Next project: a self-driving pallet truck that a person can also stand on and drive by hand. The customer equips warehouses with automated transport and will run our trucks inside its own fleet systems, about 300 a year. The sites are dry halls with concrete floors. When a truck gets stuck, or a job isn't in the system, somebody has to step on and drive it away.

It carries 2 t, centred 600 mm from the fork face, on 1200 x 800 and 1200 x 1000 pallets taken from the short end. The tightest ones have a 145 mm middle block with a 227 mm wide opening on each side, 100 mm high. Some have a board across the entry, 22 mm thick and 100 mm wide. The pallet should travel at least 80 mm off the floor. We need 1.5 m/s laden, 3 m/s empty, 8% ramps with the full load, and six hours on a charge at 24 V, because that's what their chargers give. For doors and goods lifts, stay within 2.8 m long, 950 mm wide, 2.4 m high and 700 kg without load. It has to keep finding its way with people and loads up to 1.9 m high all round it, and it will be assessed to ISO 3691-4.

Aim for 30,000 euros a truck in parts and labour. We're a sheet-metal and welding shop with a small machine shop. We can pay for a few small moulds, but steel tools for large parts are out, and so is anything that needs more than our two welders.

The designer's answer:

**Two tonnes on a 55 mm fork**

The pallet fixes the forks. I make each 170 mm wide with 200 between them, which leaves 27 mm beside the middle block and 30 mm outside. Their tops lie at 90 mm, under the 100 mm opening, and rise to 200, so the pallet rides 100 mm off the floor. They are 1350 mm long with a 25 mm contact edge on each tip. That edge stands about 150 mm beyond a 1200 mm pallet; inside the load it would touch nothing.

The fork wheels sit 980 mm behind the fork face and the drive wheel 450 mm ahead of it. Of the payload, 1050/1430 or 73% falls on the fork wheels: 7.2 kN a fork, about 7.5 with the truck's own share. Each wheel pair hangs on a lever that a rod swings down. With the forks lowered, the rod needs 7.5 x 183/33.3 = 41 kN.

A cylinder in each fork would be direct, but 41 kN at 180 bar takes a 54 mm bore, and the fork has 49 mm of height inside. So one upright cylinder stands between the drive frame and the lift frame, and a three-pin link turns its stroke into a pull on both rods. Payload and lift frame weigh about 2220 kg, so the mean force is 2220 x 9.81 x 110/112.5 = 21 kN. Starting takes more, which I put at 25 kN. A 50 mm bore gives 27 kN at 140 bar, and 4.1 l/min lifts at 35 mm/s.

The rods pull because a 20 mm bar with 905 mm between its pins would buckle at about 20 kN if it pushed. In 42CrMo4 the weakest section, at the 5 mm tommy hole, sees 41,000/214 = 190 MPa. One end has a coarse thread and the other a fine one, so a turn changes the length by 1 mm and levels the fork.

The forks are 6 mm S355, laser-cut and folded, which needs no tool. Under a 20 mm pin a bare wall would see about 21,000/120 = 175 MPa, so bosses and cheek plates at the levers, and 18 mm webs at the heels, share it. All these bores are reamed in line after welding. The pins are hardened, ground and hard chromed. The rod pins run in greased acetal-lined bushes at 41 MPa.

Each fork has two bought 90 x 70 rollers on a rocking bogie, which puts about 1.9 kN on each 6204 bearing. Ahead of them an acetal skid slopes from 35 mm down to 12 mm above the floor and rides up the 22 mm board.

**One wheel that drives, steers and brakes**

Laden and with a rider the truck weighs about 2725 kg. An 8% ramp asks for 2.14 kN, and rolling at 2% adds 0.53, which makes 2.67. Two fixed wheels steered by speed difference would do it, but they double motor, gearbox and brake, and the price aim decides against them. I take one steered 230 mm wheel between two castors. A bought 2.2 kW motor with an 18:1 gearbox gives 155 N m rated and 340 peak, or 1.35 and 2.96 kN at the tread.

Grip is the harder question. Two springs, 55 N/mm each and compressed 28 mm, press down with 3.1 kN, and the drive unit's 85 kg brings that to about 4 kN. Laden on the ramp, the wheel would need a friction of 0.67. Springs for 7.4 kN would push harder than the whole empty truck weighs, 6.1 kN, and lift the castors. So a 20 mm plunger under the lift's oil pressure adds to the springs: 314 mm² at 108 bar, the mean of the lift, is 3.4 kN, and without a load it falls below 0.4. At full lift 95 bar still give 3.0, and the friction needed drops to 0.39. An electric lifting screw would have given me no such pressure.

The brake uses the same oil. For 2 t it gives 23 N m, or 3.6 kN at the tread, which would lock a wheel that bears 4 kN. Empty, it falls in with 8 N m: 1.25 kN, with a rider about 1.7 m/s² plus rolling drag.

Turning the laden wheel on the spot takes about 0.6 x 7400 x 75/4 mm = 83 N m. The steering motor gives 150 through a 17-tooth pinion and an 85-tooth ring. A sealed four-point bearing carries the wheel unit.

**Room for a battery, a rider and a clear view**

The battery is a 24 V, 150 Ah lithium iron phosphate pack, 180 x 560 x 340. It stands across the truck; turned lengthways it would add 380 mm and take the truck to 2.89 m. A lead-acid one would weigh roughly 90 kg more and push us past 700 kg.

The navigation laser has to look over 1.9 m. A single mast would stand where the tiller goes, so two posts carry a 20 mm aluminium head plate. Each side of the drive frame and its post are one folded 6 mm sheet. The posts also take a stop button each and the cables to the head.

The rider stands 149 mm up in a tub, between two guard arms. A sprung pawl holds each arm raised or folded and gives way to about 75 N on the pad. A rider who leans down on the pad exceeds that easily and would go down with the arm, so before release the raised arm must get a lock that only a hand can free. The tiller steers by wire, so its 80 degrees between the posts are enough for the wheel's 180. Let down by 55 degrees and fully turned, its thumb control would come within an estimated 3 mm of a raised guard, which can crush a thumb. So its lower stop sits at 32 degrees, where about 100 mm stay free for a hand, and the truck brakes from 26. That leaves the 15 degrees from 11 to 26 for driving, about 70 mm at the grips, which riders have to try.

Hood, deck, lid and head cover are vacuum-formed ABS, since steel moulds for them are ruled out. That asks for draft, round corners and trimmed edges. The tiller's shells and cowl need bosses; they, the small guard cowl and the foam guard pads get the few moulds we can pay for.

A sprung bumper rail runs round the tub with 18 mm of travel. Its switches trip in the first 3. At the docking speed of 0.1 m/s, 0.1 s of delay takes 10 mm and braking about 4, or 14 of the 15 left. That delay is a guess and has to be measured; above 0.11 s the docking speed must fall.

**Putting it together**

The bulkhead gets the lugs of cylinder and lower link first. The cylinder's lugs are reamed and the suspension's pads milled before sides and skirt close round it. Carrier, guide rods and springs go together on the bench; the upper washers' screws draw the springs down the first 18 mm, so no press is needed. Panel, drive unit and power pack go into the drive frame before the two frames are pinned together; tiller, tub and head follow. The battery is lowered in at the end, before lid and doors.

One hose, bent to 100 mm, feeds the cylinder. Fork leads hang in a loop between the frames and then run through short tubes inside the forks. For service the doors reach the battery clamps, the lid, held by magnets, lifts off over the main plug, and twelve nipples grease the fork and rod pins.

**Against the brief**

- 2 t at 600 mm: the cylinder carries it, with 35 kN at the relief valve's 180 bar for 25. The rods' 190 MPa is well under yield, but returns with every lift: fatigue at threads, tommy holes and welds is to be worked out before release. Forks and welds to be proof-loaded.
- Pallet openings: met, with 10 mm over the forks. Entry board: to be tested. Where the second wheel meets it, the push comes close to what an empty pallet's grip on the floor can hold. If it slides, the bogie must change.
- Travel height: met, 100 mm for 80.
- Speeds: met on the level by calculation. 1495 degrees a second is 3.0 m/s; laden, a pressure sensor limits it to 1.5.
- 8% ramp: 2.7 of 2.96 kN, but only at peak torque, so the length of ramp is to be tested and may ask for a larger motor.
- Six hours at 24 V: to be tested. 3.6 kWh allows 600 W on average. Rolling laden at 1.5 m/s takes 0.8 kW at the tread alone, so the customer must tell us the mix of runs, and the battery may have to grow.
- Size: met, 2511 x 830 x 2175 mm of 2800 x 950 x 2400 with forks and guards raised; the forks swing 43 mm back as they lift. Mass: met, 625 of 700 kg.
- View: met, the laser looks out above the head cover, whose top is at 2104 mm.
- Fleet systems: not shown. Wi-Fi, 5G and a computer are aboard; the customer has yet to name the interface, and the software must be tested on it.
- ISO 3691-4: to be assessed. Stops run through a two-channel controller and two relays, one in the plus and one in the return. The bumper's side runs give no signal, so scanner and ultrasonic sensors must cover them. Fork first, the truck has only cameras and contact edges at the tips: a safety scanner must be added there, or a speed worked out at which the edges stop it in time.
- 30,000 euros: not costed. The single drive wheel, folded forks, formed covers and bought drive parts serve it.
- 300 a year with our tooling: met in the choice of processes. The hours for two welders are to be tested on the first trucks.

One need is missed: the lock for the raised guards, and no truck may go out without it. A rider's 1000 N on the pad turn the arm with about 400 N m, and the sprung pawl holds 30. Still to be worked out are a bolt that bears this, some 14 kN at 28 mm from the arm's axis, and a release that a hand can reach between hood, cowl and arm. The model doesn't have this lock yet.

design.py (build123d, millimetres) builds the pieces and their assembly, and ends with product, the parts list, where each made piece names the folder of its shop programs. Its other words: bodies: what moves as one, the first standing still; joins: how the copies of a body hold; joints: a tree, each at 0 in the pose drawn; stops: copies that meet at the end of a range; loops: pins that close a linkage; couples: gears, screws, belts and cables; followers: pushed along until they touch; rolls: how it runs on the floor; springs: their two ends; cables: drawn only; order: each copy with the way it comes from, and how far; show: about six seconds of the product at work; along: threaded on before the wire is fixed; carries: the load of its use; yearly: how many are made in a year; spec: the ratings, loads, sizes and flows of such a product; drives: what moves each axis; tools: tool points with their payload; unit: two parts of one bought reducer or screw. Part 1 of 6:

FILE: design.py
"""Autonomous stand-on pallet truck, 2 t. x = 0 at the fork face, +x toward the rider's tub (the front); -y is the truck's right."""
import functools
import math
from bisect import bisect
from itertools import accumulate

from build123d import *


SIDES = (-1, 1)  # right, left
HALF = 365  # half the body's width
OVER_ALL_HALF, FRONT, HEIGHT = 415, 1033, 2175
SILL = 42  # underside of the drive frame

# Forks: 55 x 170 x 1350, 540 over both, for 1200 x 800 and 1200 x 1000 pallets
FORK_L, FORK_W, FORK_Y, FORK_TOP, FORK_UNDER = 1350, 170, 185, 90, 35
PLATE, PLATE_BEND = 6, 8
FORK_SEAM, FORK_HEEL, CHEEK_UNDER = -1045, 190, 12
FORK_INSIDE = FORK_W / 2 - PLATE
TIP_EDGE, TIP_EDGE_Z, TIP_CAMERA_Z = 25, 75, 49
TIP_EDGE_SCREWS = [(s * 55, TIP_EDGE_Z) for s in SIDES]
TIP_CAMERA_SCREWS = [(s * 22, TIP_CAMERA_Z) for s in SIDES]
SKID_X, SKID_T, SKID_RAMP, SKID_SOLE, SKID_HEEL = (-1205, -1075), 20, 12, 20, 5
SKID_BLOCK_X, SKID_BLOCK_W, SKID_BLOCK_H, SKID_BOLT_Z = -1093, 60, 40, 53
SKID_SCREWS = [(SKID_BLOCK_X + u * 10, 0) for u in SIDES]
SKID_BOLTS = [(x, SKID_BOLT_Z) for x, y in SKID_SCREWS]

# Lift linkage: pivots as (x, z), forks lowered
LIFT, LEVER_SWING = 112.5, 38.2  # of cylinder and wheel levers, for 110 at the forks, where the upper lift switch stops the pump
STROKE = LIFT + 5  # the cylinder's own end
LOWER_FIXED, LOWER_MOVING, UPPER_FIXED = (284, 160), (123, 34), (318, 822)
LINK_RUN = (LOWER_MOVING[0] - LOWER_FIXED[0], LOWER_MOVING[1] - LOWER_FIXED[1])
UPPER_MOVING = (92, 670)
UPPER_RUN = (UPPER_MOVING[0] - UPPER_FIXED[0], UPPER_MOVING[1] - UPPER_FIXED[1])
ROD_REAR, ROD_FRONT = (-813, 29), (91, 67)
LEVER_PIVOT, BOGIE_PIVOT = (-797, 63), (-980, 45)
ROD_L = math.dist(ROD_REAR, ROD_FRONT)
ROD_SLOPE = math.degrees(math.atan2(ROD_FRONT[1] - ROD_REAR[1], ROD_FRONT[0] - ROD_REAR[0]))
PIN, PIN_PLAY, BUSH_D, BUSH_L, SPRING_PIN, SPRING_PIN_L = 20, 0.06, 23, 25, 6, 30
NIPPLE, NIPPLE_WELL, NIPPLE_SUNK, GREASE_HOLE, GREASE_GUN = 6, 14, 4, 3, 16
SPRING_PIN_SLANT = 18  # in the forks, so that a punch from below drives the pins in and on through
BOSS_D, BOSS_L, BOSS_PIN_AT = 36, 18, 10
WHEEL_CHEEK_L, WHEEL_CHEEK_UNDER, ROOT_GAP, ROOT_GAP_L = 120, 20, 1.5, 18
TUBE_D, TUBE_L, WELD_PLAY = 34, 120, 0.3
EYE_W, EYE_H, EYE_L, ROD_D, ROD_ENGAGED, ROD_THREAD_L = 40, 30, 75, 20, 30, 50
ROD_FINE_PITCH, TOMMY_HOLE = 1.5, 5
LINK_T, LINK_INSIDE, ARM_T = 15, EYE_W / 2 + 0.5, 12
ARM_INSIDE = LINK_INSIDE + BUSH_L
LEVER_BOSS_R, LEVER_BACK_R, LEVER_ROD_R = 24, 22, 20
CROSS_SHAFT_D, CROSS_SHAFT_HALF, LUG_T = 40, 236, 10
ROCKER_LUG_Y = CROSS_SHAFT_HALF + 1 + BOSS_L
ROCKER_PIN_Y = ROCKER_LUG_Y + LUG_T + 10  # its outer end, which stands out to be drawn
LOAD_WHEEL_D, LOAD_WHEEL_W, LOAD_HUB_D, TANDEM = 90, 70, 75, 94
BOGIE_INSIDE, BOGIE_T, BOGIE_H, TRUNNION_SEAT = 36.5, 8, 40, 16
AXLE_D, AXLE_L, AXLE_PIN, AXLE_PIN_L, SHIM_T = 19.98, 2 * (BOGIE_INSIDE + BOGIE_T), 4, 36, 1.2  # g6 in the 6204 bearings' standing rings
BEARING_BORE = 46.98  # N7 seat of the 6204 and 6005 bearings
DOWEL_TIGHT = 0.02  # a short seat that alone holds its ISO 2338 m6 dowel is reamed so much under size
CYLINDER_X, CYLINDER_FOOT, CYLINDER_HEAD, CYLINDER_BORE, CYLINDER_EYE_W, RIB_T = 258, 330, 700, 50, 60, 12
RIB_INSIDE = CYLINDER_EYE_W / 2 + 1
HOSE_ELBOW, ELBOW_THREAD, ELBOW_OUT, ELBOW_STUD, ELBOW_RISE, FERRULE = (-202, 290), 14, 35, 30, 25, 45  # the hose turns on a radius of 100 between its ferrules

# Battery box
BOX_L, BOX_UNDER, BOX_TOP, BOX_BROW, BOX_T, BOX_BEND, TRAY_T, TRAY_BEND = 270, 47, 874, 850, 10, 16, 8, 12
DOOR_L, DOOR_Z, DOOR_FLANGE_Y, DOOR_T = 222, (130, 774), 334, 2
DOOR_SCREW_Z, DOOR_GRIP, DOOR_VENTS = 469, (117, 672), (252, 298, 344)
DOOR_SCREWS = [(x, DOOR_SCREW_Z) for x in (42, 72, 162, 192)]
TRAY_FLOOR, TRAY_WALL, PARTITION_Y, DOOR_RAIL, DOOR_RAIL_WALL = 170, 206, 327, 30, 4
UPPER_LINK_Y = PARTITION_Y - BOSS_L - 1 - LINK_T
HEEL_WEB_T, HEEL_WEB_FOOT, HEEL_CUT_X, HEEL_CUT_Z = BOSS_L, 50, 14, 70
ROD_NOTCH_X, ROD_NOTCH_W = 2, 40  # in the fork's top, under the battery box's wall
HEEL_PIN_SUNK = BOSS_PIN_AT - HEEL_WEB_T / 2  # the heel pin sits so much deeper, for its spring pin in the middle of the web
BATTERY, BATTERY_FEET, BATTERY_TOE = (180, 560, 340), 40, 6
BATTERY_X = TRAY_WALL - TRAY_BEND - BATTERY[0] / 2
BATTERY_DOWELS = [(BATTERY_X + s * 65, s * (BATTERY[1] / 2 - 13)) for s in SIDES]
BATTERY_DOWEL_D, CLAMP_W, CLAMP_T, CLAMP_SCREW_Z = 12, 80, 4, 202
BATTERY_DOWEL_SEAT = BATTERY_DOWEL_D - DOWEL_TIGHT
CLAMP_SCREWS = [(BATTERY_X + u * 25, CLAMP_SCREW_Z) for u in SIDES]
BATTERY_PLUG, PLUG_SEAT, PLUG_DEPTH, PLUG_H = (BATTERY_X + 35, 165), 90, 30, 100
BATTERY_LEAD_HOLE = (BATTERY_PLUG[1], 745)
CHARGE_SOCKET, CHARGE_SIZE = (107, 560), (60, 130, 31)  # in the left door
CHARGE_SCREWS = [(0, v * (CHARGE_SIZE[1] / 2 - 7)) for v in SIDES]
CABLE_GUIDE_D, CABLE_GUIDE_WALL, CABLE_GUIDE_L, LEAD_PLAY = 14, 1.5, 40, 2.5  # a fork's lead has that play to either side
FORK_LEAD_Y, FORK_LEAD_Z, NOSE_LEAD_Z = FORK_Y - FORK_INSIDE + CABLE_GUIDE_D / 2, 68, 60
BEHIND_TRAY = TRAY_WALL + TRAY_T + CABLE_GUIDE_D / 2
HEEL_GUIDE = (60, FORK_LEAD_Y + HEEL_WEB_T, 135)  # on the inboard heel web, above the lower link's sweep
FORK_GUIDES = [*[(x, FORK_LEAD_Z) for x in (-80, -380, -680)], *[(x, NOSE_LEAD_Z) for x in (-960, -1160)]]
LID_WALL, MAGNET_D, MAGNET_T, LEDGE_GAP = 3, 20, 1.5, (44, 190)  # the gaps let a hand and a punch reach the cylinder's pin
LID_SEAM, LID_SEAM_W, LID_SEAM_DEPTH = 233, 3, 0.8
LID_MAGNETS = [(247, y) for y in (-280, 0, 280)]
FLAP_HINGE, FLAP_HALF, FLAP_T, FLAP_ROD, FLAP_FACE, FLAP_KINK, FLAP_FOOT = (-9, 795), 250, 2, 10, -42, 215, 100
FLAP_BOLT_Z, FLAP_STOP, FLAP_SWITCH, FLAP_SWITCH_OUT = 188, (20, 25), (60, 138), 18
FLAP_STOPS = [(0, 275), *[(s * FORK_Y, 105) for s in SIDES]]  # y, underside
FLAP_BEARING_Y, FLAP_BEARING_SCREWS = FLAP_HALF + 11, (-15, 15)
TRAY_GUIDES = [(y, z) for y in (-FORK_LEAD_Y, FLAP_SWITCH[0], FORK_LEAD_Y) for z in (200, 350)]

# Drive frame and gantry
PANEL_T, PANEL_BEND, PANEL_CORNER = 6, 6, 18
POST_X, POST_DEPTH, POST_FOOT, POST_TOP = (300, 430), 55, 880, 1931
BULKHEAD_X, BULKHEAD_T, FRAME_TOP = 305, 12, 868
BULKHEAD_FACE = BULKHEAD_X + BULKHEAD_T
SKIRT_X, SKIRT_T, SKIRT_HALF, SKIRT_TOP = 632, 15, 290, 258
INSIDE = HALF - PANEL_T
LINK_LUG_FRONT, POST_WEB = 360, (POST_X[0] + PANEL_T + PANEL_BEND + 4, POST_X[1] - 14)  # the web lies between the bend reliefs
BUTTON_X, STOP_Z, BUTTON_Z, BUTTON_HOLE = 379, 1222, (1171, 1121), 22.3
SONAR = [(364, 747), (389, 747)]
SIDE_SCREWS = [(384, 494), (435, 494)]
SCREEN_X, SCREEN_Z, SCREEN_DEPTH, SCREEN_T, DISPLAY_UNDER = (246, 507), (1285, 1528), 47, 1.5, 1348
SCREEN_SCREWS = [(365 + u * 37.5, 1440 + v * 37.5) for u in SIDES for v in SIDES]  # VESA 75
DISPLAY_SCREWS = [(24, z) for z in (1375, 1500)]
LIGHT_BAR_X, LIGHT_BAR_Z, BLADE_AERIAL = 368, (1545, 1898), (330, 1806)
LIGHT_BAR_SCREWS = [(LIGHT_BAR_X, LIGHT_BAR_Z[0] + 10), (LIGHT_BAR_X, LIGHT_BAR_Z[1] - 10)]
LINER_Y, LINER_T, CAP_T = 314, 3, 15
POST_NOTCH, POST_NOTCH_W = (392, 1410), 34  # it runs round each post's inner front corner
CAP_SCREWS = [(325, 288), (405, 288)]
CABLE_WINDOW = (344, 392, 300, 338)
# A vane rises with the forks: its top edge reaches the upper switch at full lift, and its lower edge leaves the other in the first 5 mm
VANE_Y, VANE_END, VANE_Z, VANE_GAP, SWITCH_BRACKET_Y, SWITCH_SETTING = 294, 296, (560, 600), 3, 270, 8
LIFT_SWITCHES = [(240, VANE_Z[1] + 110), (280, VANE_Z[0] + 5)]

# Drive unit
STEER_X, WHEEL_D, WHEEL_W, WHEEL_PCD = 450, 230, 75, 80
AXLE_Z = WHEEL_D / 2
HELICAL, BEVEL, BEVEL_Y = 4, 4.5, 68
GEAR_MODULE, RING_TEETH, PINION_TEETH, BACKLASH = 3, 85, 17, 0.15
PINION_Y = GEAR_MODULE * (RING_TEETH + PINION_TEETH) / 2
RING_Z, RING_T, RING_BORE, RING_PCD, PINION_W = 272, 20, 120, 148, 25
SLEW_Z, SLEW_H, SLEW_RACE, SLEW_D, SLEW_PCD = RING_Z + RING_T, 26, 176, 230, 204
CARRIER_Z, CARRIER_T, SLEW_SEAT, SPIGOT_H = SLEW_Z + SLEW_H + 2, 20, 3, RING_T + 10
CARRIER_TOP, SLEW_TOP = CARRIER_Z + CARRIER_T, CARRIER_Z + SLEW_SEAT - SLEW_Z
MOTOR_D, MOTOR_H, MOTOR_PILOT, MOTOR_PCD, BRAKE_H, BRAKE_PCD, ENCODER_PCD = 150, 220, 110, 186, 50, 112, 60
STEER_PILOT, STEER_PCD, STEER_SHAFT, KEY = 60, 100, 20, 6
GUIDE_X, GUIDE_Y, GUIDE_D, GUIDE_BUSH_D, SUPPORT_T, SLEEVE_D, SLEEVE_L = 357, 150, 35, 39, 25, 58, 60
DROOP, BUMP, WHEEL_SPRING_L = 10, 15, 180
SLEEVE_Z = CARRIER_Z - 10
SUPPORT_Z = (SLEEVE_Z - DROOP - 2 - SUPPORT_T, SLEEVE_Z + SLEEVE_L + WHEEL_SPRING_L)
GUIDE_Z, GUIDE_TOP = SUPPORT_Z[0] - BUMP, SUPPORT_Z[1] + SUPPORT_T + DROOP
GUIDE_L = GUIDE_TOP - GUIDE_Z
SUPPORT_W, SUPPORT_SCREW_Y, PAD_DEPTH = 65, 22, 1.5
SUPPORT_SEATS = [(s * GUIDE_Y, z + SUPPORT_T / 2) for z in SUPPORT_Z for s in SIDES]
SUPPORT_SCREWS = [(y + v * SUPPORT_SCREW_Y, z) for y, z in SUPPORT_SEATS for v in SIDES]
# A plunger under the lift's oil pressure adds to the springs: 108 bar with 2 t gives 3.4 kN, and the wheel bears 7.4 kN laden and 4 kN empty
PLUNGER_D, PLUNGER_L, PRESSURE_DEPTH, PRESSURE_W, PRESSURE_Z = 20, 85, 40, 70, (372, 452)
PLUNGER_X = BULKHEAD_FACE + PRESSURE_DEPTH / 2
PRESSURE_SCREWS = [(s * 25, z) for s in SIDES for z in (387, 432)]
CASTOR_X, CASTOR_Y, CASTOR_D, CASTOR_W, CASTOR_TRAIL, CASTOR_H, SHELF_T = 445, 255, 125, 50, 35, 165, 20
CASTOR_HOLES = [(u * 52.5, v * 40) for u in SIDES for v in SIDES]  # castor plate, 105 x 80

# Tub and bumper
TUB_X, TUB_Z, TUB_CORNER, TUB_FLOOR, TUB_HALF = (597, 985), (94, 217), 75, 140, HALF + 2
TUB_BOLTS = [(y, 196) for y in (-250, -90, 90, 250)]
GUARD_X, GUARD_HALF, GUARD_T, GUARD_RIM = 980, 363, 8, 64
GUARD_BOLTS = [(y, 82) for y in (-220, 0, 220)]
LOW_LASER_X, TUB_LEAD_HOLE, MAT_LEAD_X, MAT_T = 925, (110, 113), 700, 5
LOW_LASER_SCREWS = [(u * 22, v * 22) for u in SIDES for v in SIDES]
RAIL_D, RAIL_WALL, RAIL_Z, RAIL_END, RAIL_BEND = 30, 2, 110, 425, 100
RAIL_X, RAIL_Y = FRONT - RAIL_D / 2, OVER_ALL_HALF - RAIL_D / 2
RAIL_TRAVEL = FRONT - RAIL_D - TUB_X[1]
RAIL_PIN_Y, RAIL_PIN_D, RAIL_PIN_END, RAIL_BRACKET_X, RAIL_BRACKET_T = 170, 12, 885, (856, 900), 4
# Only the right pin's hole in the tub places the bumper across; the left one and the rail's ends have slots, and the brackets' holes clear the pins
RAIL_GUIDE, RAIL_FLOAT, RAIL_BRACKET_HOLE, RAIL_BRACKET_SETTING, RAIL_BUSH_T, RAIL_WASHER_T = RAIL_PIN_D + 0.5, 4, RAIL_PIN_D + 5, 3, 4, 2.5
RAIL_BRACKET_SCREWS = [(RAIL_BRACKET_X[0] + 12, v * 22) for v in SIDES]
RAIL_SPRING_X = RAIL_BRACKET_X[1] + RAIL_WASHER_T
FLAG_T, RAIL_SWITCH_Y, RAIL_SWITCH_GAP = 4, 28, 4  # the switch sees the flag at rest, and loses it in the first 3 mm
SHOE_X, SHOE_L, SHOE_H, SHOE_MITRE = 400, 38, 40, 15

# Covers
HOOD_FOOT, HOOD_LEAN, HOOD_L, HOOD_DEPTH, HOOD_CROWN, HOOD_DRAFT = (548, 268), 11, 520, 96, 2.5, 3
COVER_WALL, DRAFT = 3, 1
HOOD = Location((HOOD_FOOT[0], 0, HOOD_FOOT[1]), (0, -HOOD_LEAN, 0))  # x out of the hood, z up its rim
HOOD_SIDE_SCREW, HOOD_FRONT_SCREW, TAB_T = (20, 226), (165, 505), 8
HOOD_POCKET, HOOD_POCKET_DRAFT, CREASE_Z, CREASE_RISE, CREASE_FALL = 6, 30, 195, 16, 1.5
FACET_START, FACET_ANGLE, FACET_END = 22, 52, 290
DECK_TOP, DECK_REAR, DECK_HALF, DECK_CORNER, DECK_HOLE = 886, 275, 305, 4, 140
DECK_SHOULDER = (482, 215, 857)  # the inner corner of the step in each front corner
DECK_SCREWS = [(BULKHEAD_X + BULKHEAD_T / 2, y) for y in (-220, -130, 130, 220)]
HEAD_PLATE_X, HEAD_PLATE_T = (299, 560), 20
HEAD_Z = POST_TOP + HEAD_PLATE_T
HEAD_X, HEAD_HALF, HEAD_H, HEAD_DRAFT = (303, 545), 342, 153, 3
STATUS_LAMP = (373, 88, 30, 78)  # x, z, width, height
LASER_X, LASER_HOLE, RISER_H, RISER_HALF, RISER_T = 424, 76, 89, 60, 3
LASER_SCREWS = [(LASER_X + u * 26, v * 26) for u in SIDES for v in SIDES]
RISER_SCREWS = [(x, s * (RISER_HALF + 18)) for x in (400, 500) for s in SIDES]
FRONT_CAMERA_SCREWS = [(505, s * 30) for s in SIDES]
COVER_POSTS = [(x, s * 235) for x in (345, 500) for s in SIDES]
COMPUTER, NETWORK = (430, -160, 110, 150), (420, 160, 90, 120)  # x, y, width in y, length in x
HEAD_SOCKETS, HEAD_UNIT_H, LAMP_LEAD_HOLE, CAMERA_LEAD_HOLE = 10, 52, (470, 300), (508, 200)
LAMP_X, LAMP_Y, LAMP_Z = 527, 375, 1880
LAMP_SCREWS = [(LAMP_X + u * 13, 0) for u in SIDES]
DEPTH_CAMERA, SPOT_SCREW, ROD_AERIAL = (528, 200), (535, 0), (488, 388)

# Tiller and guards
TILLER_X, TILT_PIVOT, STEM_LEAN, TILT_RANGE, TURN_RANGE = 408, (372, 960), 26, 32, 40  # at full turn a hand on the grip clears the posts, and fully lowered the head stays 100 off a raised guard; the wheel follows by wire, to 90
STEM = Location((TILT_PIVOT[0], 0, TILT_PIVOT[1]), (0, STEM_LEAN, 0))  # z up the stem
STEM_W, STEM_DEPTH, STEM_WALL, STEM_ENDS = 50, 40, 3, (-42, 222)
TILT_STOP_T, TILT_STOP_REACH = 12, 75
TILT_SWITCH, TILT_SWITCH_D, TILT_SWITCH_L = (5, -32), 8, 22  # on the upright stem
GAS_FOOT, GAS_HEAD_AT, GAS_PIN, TILT_PIN = (425, 912), 150, 8, 12
GAS_HEAD_SEAT, TILT_PIN_SEAT = GAS_PIN - DOWEL_TIGHT, TILT_PIN - DOWEL_TIGHT
STEM_SLOT, STEM_SLOT_W = (32, GAS_HEAD_AT + 6), 18
GRIP = Location((465, 0, 1125), (0, -33, 0))  # x along the tiller's head
CONSOLE_TOP, CONSOLE_T, CONSOLE_HALF, CONSOLE_STEP, CONSOLE_END = 872, 8, 74, 486, 593
HOUSING_D, HOUSING_L, HOUSING_FLANGE, HOUSING_PCD, SENSOR_PCD = 68, 54, 6, 84, 58
HOUSING_TOP = CONSOLE_TOP + HOUSING_FLANGE
SENSOR_SHAFT, SENSOR_END, SENSOR_SCREW_AT = 15.96, 42, 38  # for the angle sensor's 16 bore
DISC_Z, DISC_D, TURN_STOP_R, TURN_STOP_D, YOKE_INSIDE = 888, 180, 60, 12, 26
COWL_SCREWS = [(0, s * 80) for s in SIDES]
ARM_PIVOT, ARM_D, ARM_WALL, ARM_BEND, ARM_Y, ARM_RISE, ARM_END = (558, 822), 32, 3, 55, 315, 113, 1055
ARM_START, ARM_UNDER, ARM_PIN_D, ARM_PIN_L, ARM_PIN_ANGLE = 86, 28, 10, 50, 20
ARM_SWING, ARM_OVERTRAVEL = 85, 3  # from detent to detent, and on past each to its stop
STUB_D, STUB_PLAY, STUB_END, STUB_SPIGOT = 30, 0.2, 16, 50
GUARD_PLATE_Y, GUARD_PLATE_T, GUARD_BUSH_D = (18, 59), 15, 34
# The guards' detent, as (x, z) from the arms' axis
LOCK_R, LOCK_T, LOCK_Y, HEEL_R, HEEL_AT, NOTCH_LEAN, LOCK_FILLET = 38, 25, (sum(GUARD_PLATE_Y) + GUARD_PLATE_T) / 2, 6, 24, 10, 5.2
PAWL_PIVOT, PAWL_PIN_D, PAWL_PIN_L, PAWL_BORE, PAWL_NOSE_Z, PAWL_NOSE_R = (-26, 44), 10, 55, 10.2, 39.5, 6
PAWL_SPRING_X, PAWL_SPRING_Z, PAWL_POCKET, PAWL_POCKET_R, SPRING_SCREW_L = -52, (-12, 42), 4, 0.5, 35
PAD_X, PAD_L, PAD_SCREWS = 735, 358, (135, 300)
GUARD_SWITCH_X, GUARD_SWITCH_SUNK, GUARD_COWL_SCREW = 531, 1, (572, 785)  # the switch sees the lug's rear heel only when the arm is raised

# Electrical panel: centre (y, z), width, height and depth of each unit
PANEL_PLATE_T = 8
PANEL_FACE = BULKHEAD_FACE + PANEL_PLATE_T
UNITS = {"inverter": (275, 390, 140, 180, 70), "contactor": (235, 535, 60, 76, 70), "fuse": (318, 540, 36, 96, 35),
         "converter": (270, 718, 130, 56, 30), "steering drive": (130, 690, 120, 115, 45), "safety": (-10, 695, 120, 105, 50)}
BOARD, BOARD_SIZE, BOARD_T, BOARD_SPACER = (-148, 692), (120, 90), 1.6, 10
BOARD_HOLES = [(u * (BOARD_SIZE[0] / 2 - 5), v * (BOARD_SIZE[1] / 2 - 5)) for u in SIDES for v in SIDES]
PANEL_SCREWS = [(-200, 625), (30, 622), (338, 670), (280, 540), (280, 292)]
POWER_HOLE, FORK_LEAD_HOLE = (305, 632), (95, 590)
LEAD_HOLES = [(s * FORK_LEAD_HOLE[0], FORK_LEAD_HOLE[1]) for s in SIDES]
SCREEN_LEAD_HOLE = (365, DISPLAY_UNDER - 28)
LEAD_HOLE_D, POWER_HOLE_D, BATTERY_HOLE_D, SCREEN_HOLE_D = 36, 48, 60, 24
SOCKETS = {"inverter": 8, "contactor": 3, "fuse": 3, "converter": 5, "steering drive": 3, "safety": 16}
BOARD_PLUGS = {"supply": (-44, 28), "control": (-12, 28), "steering torque": (20, 28), "traction torque": (40, 28),
               "pump contactor": (-44, -28), "valve": (-22, -28), "brake": (5, -28), "main contactor": (35, -28)}

PITCH = {3: 0.5, 4: 0.7, 5: 0.8, 6: 1, 8: 1.25, 10: 1.5, 12: 1.75, 20: 2.5}
CLEAR = {3: 3.4, 4: 4.5, 5: 5.5, 6: 6.6, 8: 9, 10: 11, 12: 13.5}
X, Y, Z = Vector(1, 0, 0), Vector(0, 1, 0), Vector(0, 0, 1)


# ---------------------------------------------------------------- sketches and features

def outline(points):
    """A face within straight sides; a corner given as (u, v, r) is rounded."""
    corners, edges = [], []
    for a, b, c in zip(points[-1:] + points[:-1], points, points[1:] + points[:1]):
        p, r = Vector(*b[:2]), b[2] if len(b) > 2 else 0
        u, w = (Vector(*a[:2]) - p).normalized(), (Vector(*c[:2]) - p).normalized()
        half = math.radians(u.get_angle(w)) / 2
        corners.append((p + u * r / math.tan(half), p + (u + w).normalized() * (r / math.sin(half) - r), p + w * r / math.tan(half)) if r else (p,))
    for this, after in zip(corners, corners[1:] + corners[:1]):
        if len(this) == 3:
            edges.append(Edge.make_three_point_arc(*this))
        if (after[0] - this[-1]).length > 1e-6:
            edges.append(Edge.make_line(this[-1], after[0]))
    return Face(Wire(edges))


def rect(u0, u1, v0, v1, r=0):
    return outline([(u0, v0, r), (u1, v0, r), (u1, v1, r), (u0, v1, r)])


def disc(d, at=(0, 0)):
    return Face(Wire.make_circle(d / 2, Plane((*at, 0))))


def hexagon(flats):
    return outline(ring(flats / math.cos(math.pi / 6), 6))


def belt(circles):
    """The face inside a belt round circles (u, v, r), which are listed anticlockwise."""
    pairs, edges = list(zip(circles, circles[1:] + circles[:1])), []
    normals = [math.atan2(b[1] - a[1], b[0] - a[0]) - math.acos((a[2] - b[2]) / math.dist(a[:2], b[:2])) for a, b in pairs]
    on = lambda c, angle: Vector(c[0] + c[2] * math.cos(angle), c[1] + c[2] * math.sin(angle))
    for (a, b), before, angle in zip(pairs, normals[-1:] + normals[:-1], normals):
        edges += [Edge.make_three_point_arc(on(a, before), on(a, before + (angle - before) % math.tau / 2), on(a, angle)), Edge.make_line(on(a, angle), on(b, angle))]
    return Face(Wire(edges))


def slot(a, b, width):
    return belt([(*a, width / 2), (*b, width / 2)])


def strip(points, t):
    """The section of a bent sheet: points run along one face, the metal lies to their left, and a corner (u, v, r) has that inside radius."""
    ways = [(Vector(*b[:2]) - Vector(*a[:2])).normalized() for a, b in zip(points, points[1:])]
    near, far = [], []
    for p, a, b in zip(points, ways[:1] + ways, ways + ways[-1:]):
        q = Vector(*p[:2]) + Z.cross(a + b) * t / (1 + a.dot(b))
        radii = (0, 0) if len(p) == 2 else (p[2] + t, p[2]) if a.cross(b).Z > 0 else (p[2], p[2] + t)
        near.append((*p[:2], radii[0]))
        far.append((q.X, q.Y, radii[1]))
    return outline(near + far[::-1])


def ring(pcd, count, first=0, at=(0, 0)):
    return [(at[0] + pcd / 2 * math.cos(a), at[1] + pcd / 2 * math.sin(a)) for a in (math.radians(first + 360 * k / count) for k in range(count))]


def moved(points, du=0, dv=0, flip=1):
    return [(p[0] + du, flip * (p[1] + dv), *p[2:]) for p in points]


def less(a, b):
    return a[0] - b[0], a[1] - b[1]


def pad(faces, axis, lo, hi, mode=Mode.ADD, at=Location()):
    """Extrudes a sketch along an axis from lo to hi. The sketch's u, v are y, z for "x"; x, z for "y"; x, y for "z"."""
    lo, hi = sorted((lo, hi))
    plane, way = {"x": (Plane.YZ.offset(lo), X), "y": (Plane.XZ.offset(-lo), Y), "z": (Plane.XY.offset(lo), Z)}[axis]
    sketch = Sketch([face.moved(at * plane.location) for face in (faces if isinstance(faces, list) else [faces])])
    extrude(sketch, hi - lo, dir=(at * Pos(way)).position - at.position, mode=mode)


def cut(faces, axis, lo, hi, at=Location()):
    pad(faces, axis, lo, hi, Mode.SUBTRACT, at)


def holes(d, points, axis, lo, hi, at=Location()):
    cut([disc(d, p) for p in points], axis, lo, hi, at)


def tapped(d, points, axis, mouth, end, pitch=None):
    """Blind tapped holes; the drill goes three pitches deeper."""
    pitch = pitch or PITCH[d]
    holes(d, points, axis, mouth, end)
    holes(d - pitch, points, axis, mouth, end + math.copysign(3 * pitch, end - mouth))


def turned(profile, mode=Mode.ADD, at=Location()):
    """Revolves a half section of (radius, z) corners about z."""
    revolve(outline(profile).moved(at * Plane.XZ.location), Axis.Z.located(at), mode=mode)


def sleeve(bore, d, length, edge=0.5):
    """The half section of a plain sleeve or pin with chamfered ends."""
    r, inner = d / 2, bore / 2
    hole = [(inner + edge, length), (inner, length - edge), (inner, edge), (inner + edge, 0)] if bore else [(0, length), (0, 0)]
    return [(r - edge, 0), (r, edge), (r, length - edge), (r - edge, length), *hole]


def countersinks(d, places):
    """Seats for ISO 10642 heads, at places whose z points out of the face."""
    for place in places:
        turned([(0, 0), (1.12 * d, 0), (0, -1.12 * d)], Mode.SUBTRACT, place)


def facing(at, way, across=None):
    """A place whose z points along way."""
    return Plane(at, x_dir=across or (Z if abs(Vector(way).X) > 0.9 else X), z_dir=way).location


def xz(point, y):
    return point[0], y, point[1]


def tapered(face, z0, z1, draft):
    """A body that has this face at z0 and narrows toward z1 by draft degrees."""
    start, way = face.moved(Pos(0, 0, z0)), Z * (z1 - z0)
    return Solid.extrude_taper(start if start.normal_at().dot(way) > 0 else -start, way, draft) if draft else Solid.extrude(start, way)


def bent_tube(points, d, wall, radius):
    with BuildLine(mode=Mode.PRIVATE) as path:
        FilletPolyline(*points, radius=radius)
    section = disc(d) - disc(d - 2 * wall) if wall else disc(d)
    sweep(section.face().moved(Plane(points[0], z_dir=Vector(points[1]) - Vector(points[0])).location), path.wire())


def faceted(faces, radius, inset=0):
    """A convex body within planes (point, outward normal), its edges rounded; inset moves every face in."""
    solid = Solid.make_box(4000, 4000, 4000, Plane((-2000, -2000, -1000)))
    for point, normal in faces:
        way = Vector(normal).normalized()
        solid = solid.split(Plane(Vector(point) - way * inset, z_dir=way), Keep.BOTTOM)
    return solid.fillet(radius - inset, solid.edges())


def sharp(solid):
    """The edges at which a body's faces don't run into each other."""
    normals = {}
    for face in solid.faces():
        for edge in face.edges():
            normals.setdefault(edge, []).append(face.normal_at(edge @ 0.5))
    return [edge for edge, (first, *others) in normals.items() if others and first.get_angle(others[0]) > 1]


def involute_gear(teeth):
    """A spur gear's face, 20 degrees, with a tooth on +x."""
    pitch = GEAR_MODULE * teeth / 2
    base, root, tip = pitch * math.cos(math.radians(20)), pitch - 1.25 * GEAR_MODULE, pitch + GEAR_MODULE
    involute = lambda r: math.tan(a := math.acos(min(base / r, 1))) - a
    half = lambda r: (math.pi * GEAR_MODULE / 2 - BACKLASH) / (2 * pitch) + involute(pitch) - involute(r)
    polar = lambda r, a: Vector(r * math.cos(a), r * math.sin(a))
    foot = root + 0.3 * GEAR_MODULE
    flank = [(r, half(r)) for r in (foot, pitch - 0.25 * GEAR_MODULE, tip)]
    heel, edges = half(foot) + 0.2 * GEAR_MODULE / root, []
    for k in range(teeth):
        a, step = math.tau * k / teeth, math.tau / teeth
        edges += [Edge.make_line(polar(root, a - heel), polar(foot, a - half(foot))), Edge.make_spline([polar(r, a - half(r)) for r in flank_radii(foot, tip)]),
                  Edge.make_three_point_arc(polar(tip, a - flank[-1][1]), polar(tip, a), polar(tip, a + flank[-1][1])),
                  Edge.make_spline([polar(r, a + half(r)) for r in flank_radii(foot, tip)[::-1]]), Edge.make_line(polar(foot, a + half(foot)), polar(root, a + heel)),
                  Edge.make_three_point_arc(polar(root, a + heel), polar(root, a + step / 2), polar(root, a + step - heel))]
    return Face(Wire(edges))


def flank_radii(foot, tip):
    return [foot + (tip - foot) * k / 6 for k in range(7)]


# ---------------------------------------------------------------- lofted bodies

def section(x, y0, y1, z0, z1, n, mid, slope, side):
    """The outline across X at x: y0 to y1 wide at height mid, z0 to z1 high. n: 2 an ellipse, 3 full, 6 nearly square; (above, below) if they differ. Both halves lean in from mid by slope, the draft."""
    y, half, edges = (y0 + y1) / 2, (y1 - y0) / 2, []
    for high, power in zip((z1 - mid, z0 - mid), n if isinstance(n, tuple) else (n, n)):
        if abs(high) < 1e-6:
            edges.append(Edge.make_line((x, y1, mid), (x, y0, mid)))
            continue
        lean = min(slope * abs(high), 0.6 * half)
        turns = [k * math.pi / 400 for k in range(401)]
        rise = [abs(math.sin(t)) ** (2 / power) if 0 < k < 400 else 0 for k, t in enumerate(turns)]
        fine = [Vector(x, y + (half - lean * r) * math.copysign(abs(math.cos(t)) ** (2 / power), math.cos(t)), mid + high * r) for t, r in zip(turns, rise)]
        run = [0, *accumulate((b - a).length for a, b in zip(fine, fine[1:]))]
        spots = [(bisect(run, s := run[-1] * k / 12) - 1, s) for k in range(1, 12)]
        points = [fine[0], *(fine[i] + (fine[i + 1] - fine[i]) * ((s - run[i]) / (run[i + 1] - run[i])) for i, s in spots), fine[-1]]
        ways = [Vector(0, -lean, way * high).normalized() * (run[-1] / 12) for way in (1, -1)]
        edges.append(Edge.make_spline(points, ways, parameters=list(range(13)), scale=False))
    return Wire([edges[side < 0], Edge.make_line((x, y0, mid), (x, y1, mid))] if side else edges)


def rounded(s, depth, how):
    """Rows that close the end s over depth: a "dome", a barrel about "y" or "z" (which narrows at its tip, for draft), or "flat" with an edge of that radius."""
    x, y0, y1, z0, z1, n, mid = s
    y, out = (y0 + y1) / 2, []
    for f in (0.12, 0.2, 0.3, 0.4, 0.5, 0.6, 0.7, 0.8, 0.87, 0.93, 0.97, 0.99, 1):
        fy, fz = {"dome": (f, f), "y": (1, f), "z": (f, 1 - (1 - f) ** 4 * 1.3), "flat": (1, 1)}[how]
        edge = abs(depth) * (1 - f) * (how == "flat")
        out.append((x + depth * (1 - math.sqrt(1 - f * f)), y + (y0 - y) * fy + edge, y + (y1 - y) * fy - edge, mid + (z0 - mid) * fz + edge, mid + (z1 - mid) * fz - edge, n, mid))
    return out


def even(rows):
    """Rows at even steps, on curves that pass through the given ones and never overshoot them: a loft through uneven sections bulges."""
    flat = [(*r[:5], *(r[5] if isinstance(r[5], tuple) else (r[5], r[5])), r[6]) for r in rows]
    steps = [math.hypot(b[0] - a[0], max(abs(v - u) for u, v in zip(a[1:5], b[1:5]))) for a, b in zip(flat, flat[1:])]
    rates = [[(v - u) / h for u, v in zip(a, b)] for a, b, h in zip(flat, flat[1:], steps)]
    slopes = [rates[0], *([2 * p * q / (p + q) if p * q > 0 else 0 for p, q in zip(a, b)] for a, b in zip(rates, rates[1:])), rates[-1]]
    out, count = [], min(max(round(sum(steps) / 15), 20), 40)
    for i in range(count):
        s, k = i * sum(steps) / (count - 1), 0
        while k < len(steps) - 1 and s > steps[k]:
            s, k = s - steps[k], k + 1
        t, h = s / steps[k], steps[k]
        r = [(1 + 2 * t) * (1 - t) ** 2 * a + t * (1 - t) ** 2 * h * p + t * t * (3 - 2 * t) * b + t * t * (t - 1) * h * q for a, b, p, q in zip(flat[k], flat[k + 1], slopes[k], slopes[k + 1])]
        out.append((*r[:5], (r[5], r[6]), r[7]))
    return out


def laid(rows, wall, start, end, past):
    rows = [(*r[:5], r[5] if len(r) > 5 else 2.5, r[6] if len(r) > 6 else (r[3] + r[4]) / 2) for r in rows]
    if wall:
        slope = lambda k, i: (rows[min(k + 1, len(rows) - 1)][i] - rows[max(k - 1, 0)][i]) / (rows[min(k + 1, len(rows) - 1)][0] - rows[max(k - 1, 0)][0])
        rows = [(r[0], *(r[i] + wall * math.hypot(1, slope(k, i)) * (1 if i % 2 else -1) for i in range(1, 5)), *r[5:]) for k, r in enumerate(rows)]
    for way, how in ((1, start), (-1, end)):
        first, rest = (rows[0], rows[1:]) if way > 0 else (rows[-1], rows[-2::-1])
        first = (first[0] + way * (wall if how else -past * bool(wall)), *first[1:])
        rows = ((rounded(first, way * max(how[0] - wall, 1), how[1]) if how else [first]) + rest)[::way]
    return even(rows)


def body(rows, wall=0.0, start=None, end=None, side=0, past=1.0, draft=1.5, at=Plane.XY):
    """A smooth solid along X through rows (x, y0, y1, z0, z1, n, mid); n and mid may be left off; mid = z0 (a flat bottom) is for solid bodies with square or dome ends only.
    start, end: (depth, "dome", "y", "z" or "flat") closes that end inside the first or last x, round or with an edge radius, and the next row lies further in than depth; None cuts it square and leaves it open.
    With wall: the room inside, which runs past an open end. side: 1 or -1 gives only what lies above or below mid; a room then reaches 1 past it, so that a half shell is the one less the other. at: where X, Y and Z lie."""
    rows = [(*r[:6], r[6] - side * bool(wall)) for r in laid(rows, wall, start, end, past)]
    near = [(rows[max(k - 1, 0)], rows[min(k + 1, len(rows) - 1)]) for k in range(len(rows))]
    steep = [min(math.hypot(1, max(abs(b[1] - a[1]), abs(b[2] - a[2])) / (b[0] - a[0])), 4) for a, b in near]
    return Solid.make_loft([at * section(*r, math.tan(math.radians(draft)) * s, side) for r, s in zip(rows, steep)])


# ---------------------------------------------------------------- covers: vacuum-formed and moulded ABS, foam

def crown_at(side, inset=0):
    """A place on one half of the hood's face: x points out of it, y runs across."""
    return Location((HOOD_DEPTH, 0, 0), (0, 0, side * HOOD_CROWN)) * Pos(-inset, 0, 0)


def flank_at(side, inset=0):
    """A place on the hood's side at its rim: x runs forward, side * y points out."""
    return Location((0, side * HALF, 0), (0, 0, -side * HOOD_DRAFT)) * Pos(0, -side * inset, 0)


@functools.cache
def hood_body(inset):
    """The hood's outside, or with inset its inside, carried on past its trimmed edges."""
    tuck, corner, scoop = 75, 35, 120
    with BuildPart() as half:
        pad(outline([(-140, -70), (-inset - 13, -70), (-inset, tuck, 900 - inset), (-inset, HOOD_L + 40), (-140, HOOD_L + 40)]), "y", -HALF - 30, 30, at=crown_at(-1))
        pad(rect(-30, 200, inset, HALF + 60), "z", -100, HOOD_L + 100, Mode.INTERSECT, flank_at(-1))
        split(bisect_by=Plane.XZ, keep=Keep.TOP)
        fillet([e for e in half.edges() if e.center().Y < -HALF + 20 and e.center().X > 50 and e.bounding_box().size.Z > 1], corner - inset)
        facet = flank_at(-1) * Location((FACET_START, 0, 0), (0, 0, FACET_ANGLE - 90))
        cut(belt([(scoop, FACET_END, scoop + inset), (scoop, HOOD_L + 100, scoop + inset)]), "y", -100, 250, facet)
        scooped = [face for face in half.faces() if face.bounding_box().min.Z > FACET_END - scoop - 10 and face.center().Y < -250 and face.center().Z < HOOD_L]
        fillet([e for face in scooped for e in face.edges() if sum(e in other.edges() for other in scooped) == 1 and e.center().Z < HOOD_L], 8 - inset)
        cut(rect(-450, 100, -400, 0), "x", 0, 40, crown_at(-1, inset) * Location((0, 0, CREASE_Z), (-CREASE_RISE, 0, 0)) * Rot(0, CREASE_FALL, 0))
        pocket = slot((-HOOD_FRONT_SCREW[0], HOOD_FRONT_SCREW[1] - 4), (-HOOD_FRONT_SCREW[0], HOOD_L + 60), 26 + 2 * inset * math.tan(math.radians(45 - HOOD_POCKET_DRAFT / 2)))
        front = crown_at(-1) * facing((0, 0, 0), X, Y)
        add(tapered(pocket, -HOOD_POCKET - inset, 2, -HOOD_POCKET_DRAFT).moved(front), mode=Mode.SUBTRACT)
        for depth, radius in ((HOOD_POCKET + inset, 3 + inset), (inset, 7 - inset)):
            fillet([e for e in half.edges() for at in [Plane(front).to_local_coords(e @ 0.5)]
                    if abs(at.Z + depth) < 0.01 and abs(at.X + HOOD_FRONT_SCREW[0]) < 25 and HOOD_L - 50 < at.Y < HOOD_L + 30], radius)
        mirror(about=Plane.XZ)
    return half.part


def console_notch():
    """Where the console passes through hood and deck, as (y, z) in the hood's frame."""
    return rect(-CONSOLE_HALF - PLATE - 1, CONSOLE_HALF + PLATE + 1, HOOD_L - 42, HOOD_L + 60, 8)


def make_hood():
    with BuildPart() as p:
        add(hood_body(0))
        add(hood_body(COVER_WALL), mode=Mode.SUBTRACT)
        pad(rect(1, 150, -100, HOOD_L), "y", -HALF - 5, HALF + 5, Mode.INTERSECT)
        cut(rect(500, 700, 100, SKIRT_TOP + 1), "y", -HALF - 5, HALF + 5, HOOD.inverse())
        cut(console_notch(), "x", 50, 120)
        for s in SIDES:
            holes(CLEAR[8], [HOOD_SIDE_SCREW], "y", -10, 10, flank_at(s))
            holes(CLEAR[6], [(s * HOOD_FRONT_SCREW[0], HOOD_FRONT_SCREW[1])], "x", -10, 10, crown_at(s, HOOD_POCKET))
    return p.part


def plane_of(place, way):
    return place.position, (place * Pos(way)).position - place.position


@functools.cache
def deck_body(inset):
    """In the hood's frame: the deck carries the hood's faces on, each leaning in a little."""
    level, rim = HOOD.inverse(), Pos(0, 0, HOOD_L)
    faces = [plane_of(level * Pos(0, 0, DECK_TOP), Z), plane_of(level * Location((488, 0, DECK_TOP), (0, 47, 0)), Z), ((0, 0, HOOD_L - 60), -Z), ((-190, 0, DECK_TOP - HOOD_FOOT[1]), (-1, 0, 0.1))]
    for s in SIDES:
        faces += [plane_of(rim * flank_at(s) * Location((0, 0, 0), (0, 0, s * HOOD_DRAFT)), Vector(0, s, 0.05)),
                  plane_of(rim * flank_at(s) * Location((FACET_START, 0, 0), (0, 0, s * (90 - FACET_ANGLE))), Vector(1, 0, 0.05))]
    x, y, z = DECK_SHOULDER
    with BuildPart() as p:
        add(faceted([*faces, ((HOOD_DEPTH - 5, 0, HOOD_L), (1, 0, 0.06))], 14, inset))
        for s in SIDES:
            walls = [((x, s * y, z), way) for way in (-Z, (-1, 0, -1), (0, -s, -1))] + [((x + 120, s * 420, z + 70), way) for way in (Z, X, s * Y)]
            add(faceted(walls, 10, -inset).moved(level), mode=Mode.SUBTRACT)
        fillet(sharp(p.part), 7 - inset)
    return p.part


def deck_notch():
    """The console's way, as seen down the hood's rim."""
    return rect(58, 140, -CONSOLE_HALF - PLATE - 1, CONSOLE_HALF + PLATE + 1, 11)


def make_deck():
    rear = (HOOD.inverse() * Pos(DECK_REAR, 0, DECK_TOP)).position.X
    posts = outline([(-300, -400), (DECK_CORNER, -400), (DECK_CORNER, -DECK_HALF, 6), (rear, -DECK_HALF), (rear, DECK_HALF), (DECK_CORNER, DECK_HALF, 6), (DECK_CORNER, 400), (-300, 400)])
    with BuildPart() as p:
        add(deck_body(0))
        add(deck_body(COVER_WALL), mode=Mode.SUBTRACT)
        cut(rect(-400, 200, 300, HOOD_L + 1), "y", -HALF - 20, HALF + 20)
        cut([posts, deck_notch()], "z", HOOD_L - 10, HOOD_L + 200)
        holes(DECK_HOLE, [(TILLER_X, 0)], "z", DECK_TOP - 10, DECK_TOP + 5, HOOD.inverse())
        holes(CLEAR[4], DECK_SCREWS, "z", DECK_TOP - 10, DECK_TOP + 5, HOOD.inverse())
    return p.part


def drafted(x0, x1, half, height, corner, edge, inset):
    """A block of the head cover, with draft, upright corners and a rounded top edge, carried on 20 below the rim."""
    lean = math.tan(math.radians(HEAD_DRAFT))
    with BuildPart() as p:
        loft([rect(x0 + g, x1 - g, g - half, half - g, corner - g).moved(Pos(0, 0, z)) for z in (-20, height - inset) for g in [inset + z * lean]], ruled=True)
        fillet(p.edges().group_by(Axis.Z)[-1], edge - inset)
    return p.part


@functools.cache
def head_body(inset):
    with BuildPart() as p:
        add(drafted(*HEAD_X, HEAD_HALF, HEAD_H, 42, 12, inset))
        add(drafted(402, 524, HEAD_HALF + 11, 133, 36, 24, inset))  # the raised panels on the ends
        add(drafted(460, HEAD_X[1] + 11, 215, 110, 40, 28, inset))  # and on the front
        front, slope = Location((HEAD_X[1], 0, 0), (0, -HEAD_DRAFT, 0)) * facing((0, 0, 0), X, Y), 35
        step = inset * math.tan(math.radians(45 - slope / 2))
        add(tapered(outline([(step - 72, -12), (72 - step, -12), (72 - step, 66 - step, 22 - step), (step - 72, 66 - step, 22 - step)]), 16 - inset, 9 - inset, -slope).moved(front))  # the rim round the spot lamp
        add(tapered(rect(-86 - step, 86 + step, 112 - step, 200, 8 + step), -4 - inset, 1 - inset, -slope).moved(front), mode=Mode.SUBTRACT)  # the camera's niche
    return p.part


def status_at(side):
    """A place on the head cover's end, under its status lamp: y points out of the wall, z runs up it."""
    return Location((STATUS_LAMP[0], side * HEAD_HALF, 0), (side * HEAD_DRAFT, 0, 90 - 90 * side))

def head_openings():
    """For the spot lamp and the front camera, as (y, z)."""
    return [rect(-56, 56, -30, 50, 12), rect(-58, 58, 113, 144, 6)]


def make_head_cover():
    with BuildPart() as p:
        add(head_body(0))
        add(head_body(COVER_WALL), mode=Mode.SUBTRACT)
        split(bisect_by=Plane.XY.offset(0.5), keep=Keep.TOP)
        cut(head_openings(), "x", HEAD_X[1] - 15, HEAD_X[1] + 25)
        for s in SIDES:
            holes(20, [(0, STATUS_LAMP[1])], "y", -10, 5, status_at(s))
        holes(LASER_HOLE, [(LASER_X, 0)], "z", HEAD_H - 10, HEAD_H)
        holes(CLEAR[6], COVER_POSTS, "z", HEAD_H - 10, HEAD_H)
    return p.part


def brow(inset=0):
    """The top of the battery box in side view: it falls toward the forks."""
    fall = math.atan2(BOX_TOP - BOX_BROW, 82)
    return [(BOX_L + 30, BOX_TOP - inset), (96 + inset * math.tan(fall / 2), BOX_TOP - inset, 380 - inset), (-27, BOX_TOP - 123 * math.tan(fall) - inset / math.cos(fall))]


@functools.cache
def lid_body(inset):
    with BuildPart() as p:
        pad(outline([(-27, BOX_BROW - 40), (BOX_L + 30, BOX_BROW - 40), *brow(inset)]), "y", -HALF - 20, HALF + 20)
        for x0, x1, half, y, floor in ((40, 112, 250, 0, 846), (152, 184, 18, -220, 858)):  # paper tray and cup well
            walls = [((x0, y, floor), (-1, 0, -0.5)), ((x1, y, floor), (1, 0, -0.5)), ((x0, y - half, floor), (0, -1, -0.5)), ((x0, y + half, floor), (0, 1, -0.5))]
            add(faceted([*walls, ((0, 0, floor), -Z), ((0, 0, BOX_TOP + 30), Z)], 8, -inset), mode=Mode.SUBTRACT)
        lips = [wire for face in p.faces() if face.bounding_box().size.Y > 2 * HALF for wire in face.wires()]
        fillet({e for wire in lips for e in wire.edges() if e.bounding_box().size.Y < 2 * HALF - 140 and abs(e.center().Y) < 290 and 20 < e.center().X < 230}, 8 - inset)
    return p.part


def lid_plan():
    """With two finger notches in its front edge"""
    notches = [disc(40, (BOX_L - 1, s * sum(LEDGE_GAP) / 2)) for s in SIDES]
    return (rect(BOX_T + 1, BOX_L - 1, BOX_T + 1 - HALF, HALF - BOX_T - 1, BOX_BEND) - notches).face()


def make_lid():
    with BuildPart() as p:
        add(lid_body(0))
        add(lid_body(LID_WALL), mode=Mode.SUBTRACT)
        pad(lid_plan(), "z", BOX_BROW - 30, BOX_TOP + 5, Mode.INTERSECT)
        cut(rect(LID_SEAM - LID_SEAM_W / 2, LID_SEAM + LID_SEAM_W / 2, -HALF, HALF), "z", BOX_TOP - LID_SEAM_DEPTH, BOX_TOP)
    return p.part


@functools.cache
def guard_cowl_body(inset):
    """It is drawn off toward +x."""
    lean = math.tan(math.radians(DRAFT))
    faces = [((490, 0, DECK_TOP), (lean, 0, 1)), ((575, 0, 881), (0.6, 0, 0.8)), ((612, 0, 855), (0.87, 0, 0.5)), ((480, 0, 0), -X)]
    for s in SIDES:
        faces += [plane_of(guard_cowl_at(s), Z), ((631, 0, 826), (0.9, s * 0.18, -0.42)), ((570, 0, 702), (lean, s * 0.56, -0.83))]
    return faceted(faces, 7, inset)


def guard_cowl_at(side):
    """The seat of a side screw: z points out of the wall."""
    return facing(xz(GUARD_COWL_SCREW, side * (CONSOLE_HALF + PLATE + COVER_WALL + 0.3)), (math.tan(math.radians(DRAFT)), side, 0), Z)


def guard_cowl_parting():
    """All that lies behind its rim, which follows hood and deck and is notched for the arms."""
    with BuildPart() as p:
        pad(outline([(-300, 300), (HOOD_DEPTH + 0.5, 300), (HOOD_DEPTH + 0.5, 560), (62, 620), (-300, 800)]), "y", -150, 150, at=HOOD)
        pad(belt([(*ARM_PIVOT, ARM_D / 2 + 1.5), (ARM_PIVOT[0] - 80, ARM_PIVOT[1], ARM_D / 2 + 4)]), "y", -150, 150)
    return p.part


def make_guard_cowl():
    with BuildPart() as p:
        add(guard_cowl_body(0))
        add([guard_cowl_body(COVER_WALL), guard_cowl_parting()], mode=Mode.SUBTRACT)
        for s in SIDES:
            holes(CLEAR[5], [(0, 0)], "z", -10, 10, guard_cowl_at(s))
    return p.part


@functools.cache
def tiller_cowl_body(inset):
    rows = [(0, -100, 100, 100), (20, -99, 96, 97), (45, -98, 76, 88), (72, -95, 42, 72), (98, -90, 0, 56), (117, -80, -30, 38)]  # height, rear, front, half width
    return Solid.make_loft([Wire.make_ellipse((x1 - x0) / 2 - inset * 1.2, half - inset * 1.1, Plane(((x0 + x1) / 2 - inset * 0.2, 0, z - inset * (k in (0, len(rows) - 1)))))
                            for k, (z, x0, x1, half) in enumerate(rows)])


def tiller_cowl_features():
    """Screw bosses, the wells in them, and the slot for the stem."""
    return ([tapered(disc(16, at), PLATE, 90, -DRAFT) for at in COWL_SCREWS],
            [tapered(disc(10, at), PLATE + 4, 100, -DRAFT) + tapered(disc(CLEAR[5], at), 0, 20, 0) for at in COWL_SCREWS],
            [tapered(rect(-68, 115, -YOKE_INSIDE - 0.5, YOKE_INSIDE + 0.5, 6), 125, -5, -DRAFT)])


def make_tiller_cowl():
    bosses, wells, notches = tiller_cowl_features()
    with BuildPart() as p:
        add(tiller_cowl_body(0))
        add(tiller_cowl_body(COVER_WALL) - bosses, mode=Mode.SUBTRACT)
        add(wells + notches, mode=Mode.SUBTRACT)
    return p.part


# The tiller head's pod: along it, across, under and over, fullness, parting. Its two shells close round the handles, which hold it.
POD_PART, POD_REAR, POD_FRONT = 16, -43, 214
POD = [(POD_REAR - 2, -40, 40, -4, 56, 4, POD_PART), (0, -46, 46, -15, 68, 4, POD_PART), (32, -54, 54, -20, 76, 4, POD_PART), (68, -58, 58, -41, 84, 4, POD_PART),
       (115, -56, 56, -27, 92, 4, POD_PART), (172, -48, 48, -5, 90, 4.5, POD_PART), (POD_FRONT + 4, -44, 44, 1, 81, 5, POD_PART)]
POD_SCREWS = [(x, s * 30, z) for x, z in ((48, 55), (134, 68)) for s in SIDES]  # z: where the bosses of both shells meet
THROTTLE, THROTTLE_COLLAR, THROTTLE_SHAFT, THROTTLE_BOX, THROTTLE_SWING = (187, 34), 12, 8, 14, 30
BELLY_NECK, BELLY_DEPTH, BELLY_STROKE, BELLY_FLANGE, BELLY_FLANGE_T = (20, 48), 10, 4, 10, 2
KEY_SWITCH, KEY_SWITCH_Z, LIFT_BUTTON_Z = 72, -43, 93
LIFT_BUTTONS = [(116, y) for y in (-24, 0, 24)]  # lower, horn, lift
POD_RECESS, POD_RECESS_DEPTH, POD_SLOTS = (50, 116, 44, 55), 1.2, (116, 126, 136)
HANDLE_D, HANDLE_WALL, HANDLE_BEND, HANDLE_X, HANDLE_Y = 25, 2, 40, (5, 156), 176
HANDLE = [(HANDLE_X[0], STEM_W / 2, 0), *[(x, HANDLE_Y, 0) for x in HANDLE_X], (HANDLE_X[1], 38, 0)]


@functools.cache
def pod(side, wall=0.0):
    """The lower (-1) or upper shell's outside, with the seat of its switches; with wall, the room inside."""
    front, rear = [Plane((x - u * wall, 0, POD_PART), z_dir=(u, 0, side * math.tan(math.radians(DRAFT)))) for u, x in ((1, POD_FRONT), (-1, POD_REAR))]
    seat, z = (slot(*LIFT_BUTTONS[::2], 29 - 2 * wall), LIFT_BUTTON_Z) if side > 0 else (disc(33 - 2 * wall, (KEY_SWITCH, 0)), KEY_SWITCH_Z)
    return body(POD, wall, start=(22, "z"), side=side).split(front, Keep.BOTTOM).split(rear, Keep.BOTTOM) + tapered(seat, z - side * wall, z - side * 18, -10)


def pod_features(side):
    """A shell's bosses and ribs, its holes, and the notches in its rim."""
    notches = [Solid.make_cylinder(HANDLE_D / 2, 200, Plane((x, -100, POD_PART), z_dir=Y)) for x in HANDLE_X]
    if side > 0:
        with BuildPart() as slots:
            pad(belt([(*THROTTLE, THROTTLE_COLLAR / 2), (THROTTLE[0], 0, THROTTLE_COLLAR / 2 + 1)]), "y", -100, 100)
            pad(outline([(-BELLY_NECK[0] - 1.5, 0), (BELLY_NECK[0] + 1.5, 0), (BELLY_NECK[0], BELLY_NECK[1]), (-BELLY_NECK[0], BELLY_NECK[1])]), "x", POD_FRONT - 8, POD_FRONT + 20)
        return ([tapered(disc(8, (x, y)), z, z + 30, -DRAFT) - tapered(disc(3.6, (x, y)), z, z + 19, DRAFT / 2) for x, y, z in POD_SCREWS],
                [tapered(disc(16, at), LIFT_BUTTON_Z - COVER_WALL, LIFT_BUTTON_Z, 0) for at in LIFT_BUTTONS], notches + slots.solids())
    ribs = [tapered(rect(THROTTLE[0] - THROTTLE_BOX, POD_FRONT, y - 0.8, y + 0.8), POD_PART, -10, -DRAFT) for y in (-25, 25)]  # under the throttle
    return ([tapered(disc(13, (x, y)), z, -45, -DRAFT) for x, y, z in POD_SCREWS] + ribs,
            [tapered(disc(9, (x, y)), z - 4, -50, -DRAFT) + tapered(disc(4.6, (x, y)), z - 10, z + 2, 0) for x, y, z in POD_SCREWS] + [tapered(disc(19, (KEY_SWITCH, 0)), KEY_SWITCH_Z + COVER_WALL, KEY_SWITCH_Z, 0)]
            + [tapered(slot((x, -13), (x, 13), 3), -10, -35, -DRAFT) for x in POD_SLOTS],
            notches + [tapered(rect(-60, 0, -STEM_W / 2 - 0.3, STEM_W / 2 + 0.3, 2), -20, POD_PART + 5, -DRAFT)])


def make_tiller_head():
    bosses, wells, notches = pod_features(-1)
    with BuildPart() as p:
        add(pod(-1))
        add(pod(-1, COVER_WALL) - bosses, mode=Mode.SUBTRACT)
        add([boss.split(Plane.XY, Keep.TOP) for boss in bosses[:len(POD_SCREWS)]])
        add(wells + notches, mode=Mode.SUBTRACT)
    return p.part


def pod_recesses():
    """All that lies outside the floor of the narrow recess in each flank of the lid."""
    x0, x1, z0, z1 = POD_RECESS
    window = rect((x0 - x1) / 2, (x1 - x0) / 2, (z0 - z1) / 2, (z1 - z0) / 2, 1.5)
    return [tapered(window, 45, 120, -DRAFT).moved(facing(((x0 + x1) / 2, 0, (z0 + z1) / 2), s * Y)) - pod(1).moved(Pos(0, -s * POD_RECESS_DEPTH, 0)) for s in SIDES]


def make_tiller_lid():
    bosses, wells, notches = pod_features(1)
    with BuildPart() as p:
        add(pod(1))
        add(pod(1, COVER_WALL) - bosses, mode=Mode.SUBTRACT)
        add(wells + notches + pod_recesses(), mode=Mode.SUBTRACT)
    return p.part


def make_handle():
    with BuildPart() as p:
        bent_tube(HANDLE, HANDLE_D, HANDLE_WALL, HANDLE_BEND)
    return p.part


PAD = [(0, -31, 31, -23, 23, 3.5, 0), (40, -35, 35, -25, 25, 3.5, 0), (180, -46, 46, -28, 28, 4, 0), (300, -53, 53, -29, 29, 4.5, 0), (PAD_L, -53, 53, -29, 29, 4.5, 0)]
PAD_SEAT, PAD_SPACER_D, PAD_BORE = 20, 10, ARM_D - 1  # the foam grips tube and spacers


def make_guard_pad():
    """Self-skinning polyurethane foam; z points away from the rider. The outer groove runs out at the tip; the inner one links two dished wells."""
    screws = [(x, 0) for x in PAD_SCREWS]
    with BuildPart() as p:
        add(body(PAD, start=(8, "flat"), end=(22, "flat")))
        cut(belt([(PAD_SCREWS[0], 0, 15), (PAD_L + 10, 0, 27)]), "z", 23, 40)
        for face, floor in [(slot(*screws, 16), 22), *[(disc(34, at), 21) for at in screws]]:
            add(tapered(face, -floor, -32, -40), mode=Mode.SUBTRACT)
        for s in SIDES:
            holes(16, screws, "z", s * PAD_SEAT, s * 40)
        holes(PAD_SPACER_D - 0.4, screws, "z", -30, 30)
        holes(PAD_BORE, [(0, 0)], "x", -1, ARM_END - PAD_X)
    return p.part


# ---------------------------------------------------------------- lift frame: a weldment, its forks of S355

def fork_section():
    half = FORK_W / 2
    return strip([(half, CHEEK_UNDER), (half, FORK_TOP, PLATE_BEND), (-half, FORK_TOP, PLATE_BEND), (-half, CHEEK_UNDER)], PLATE)
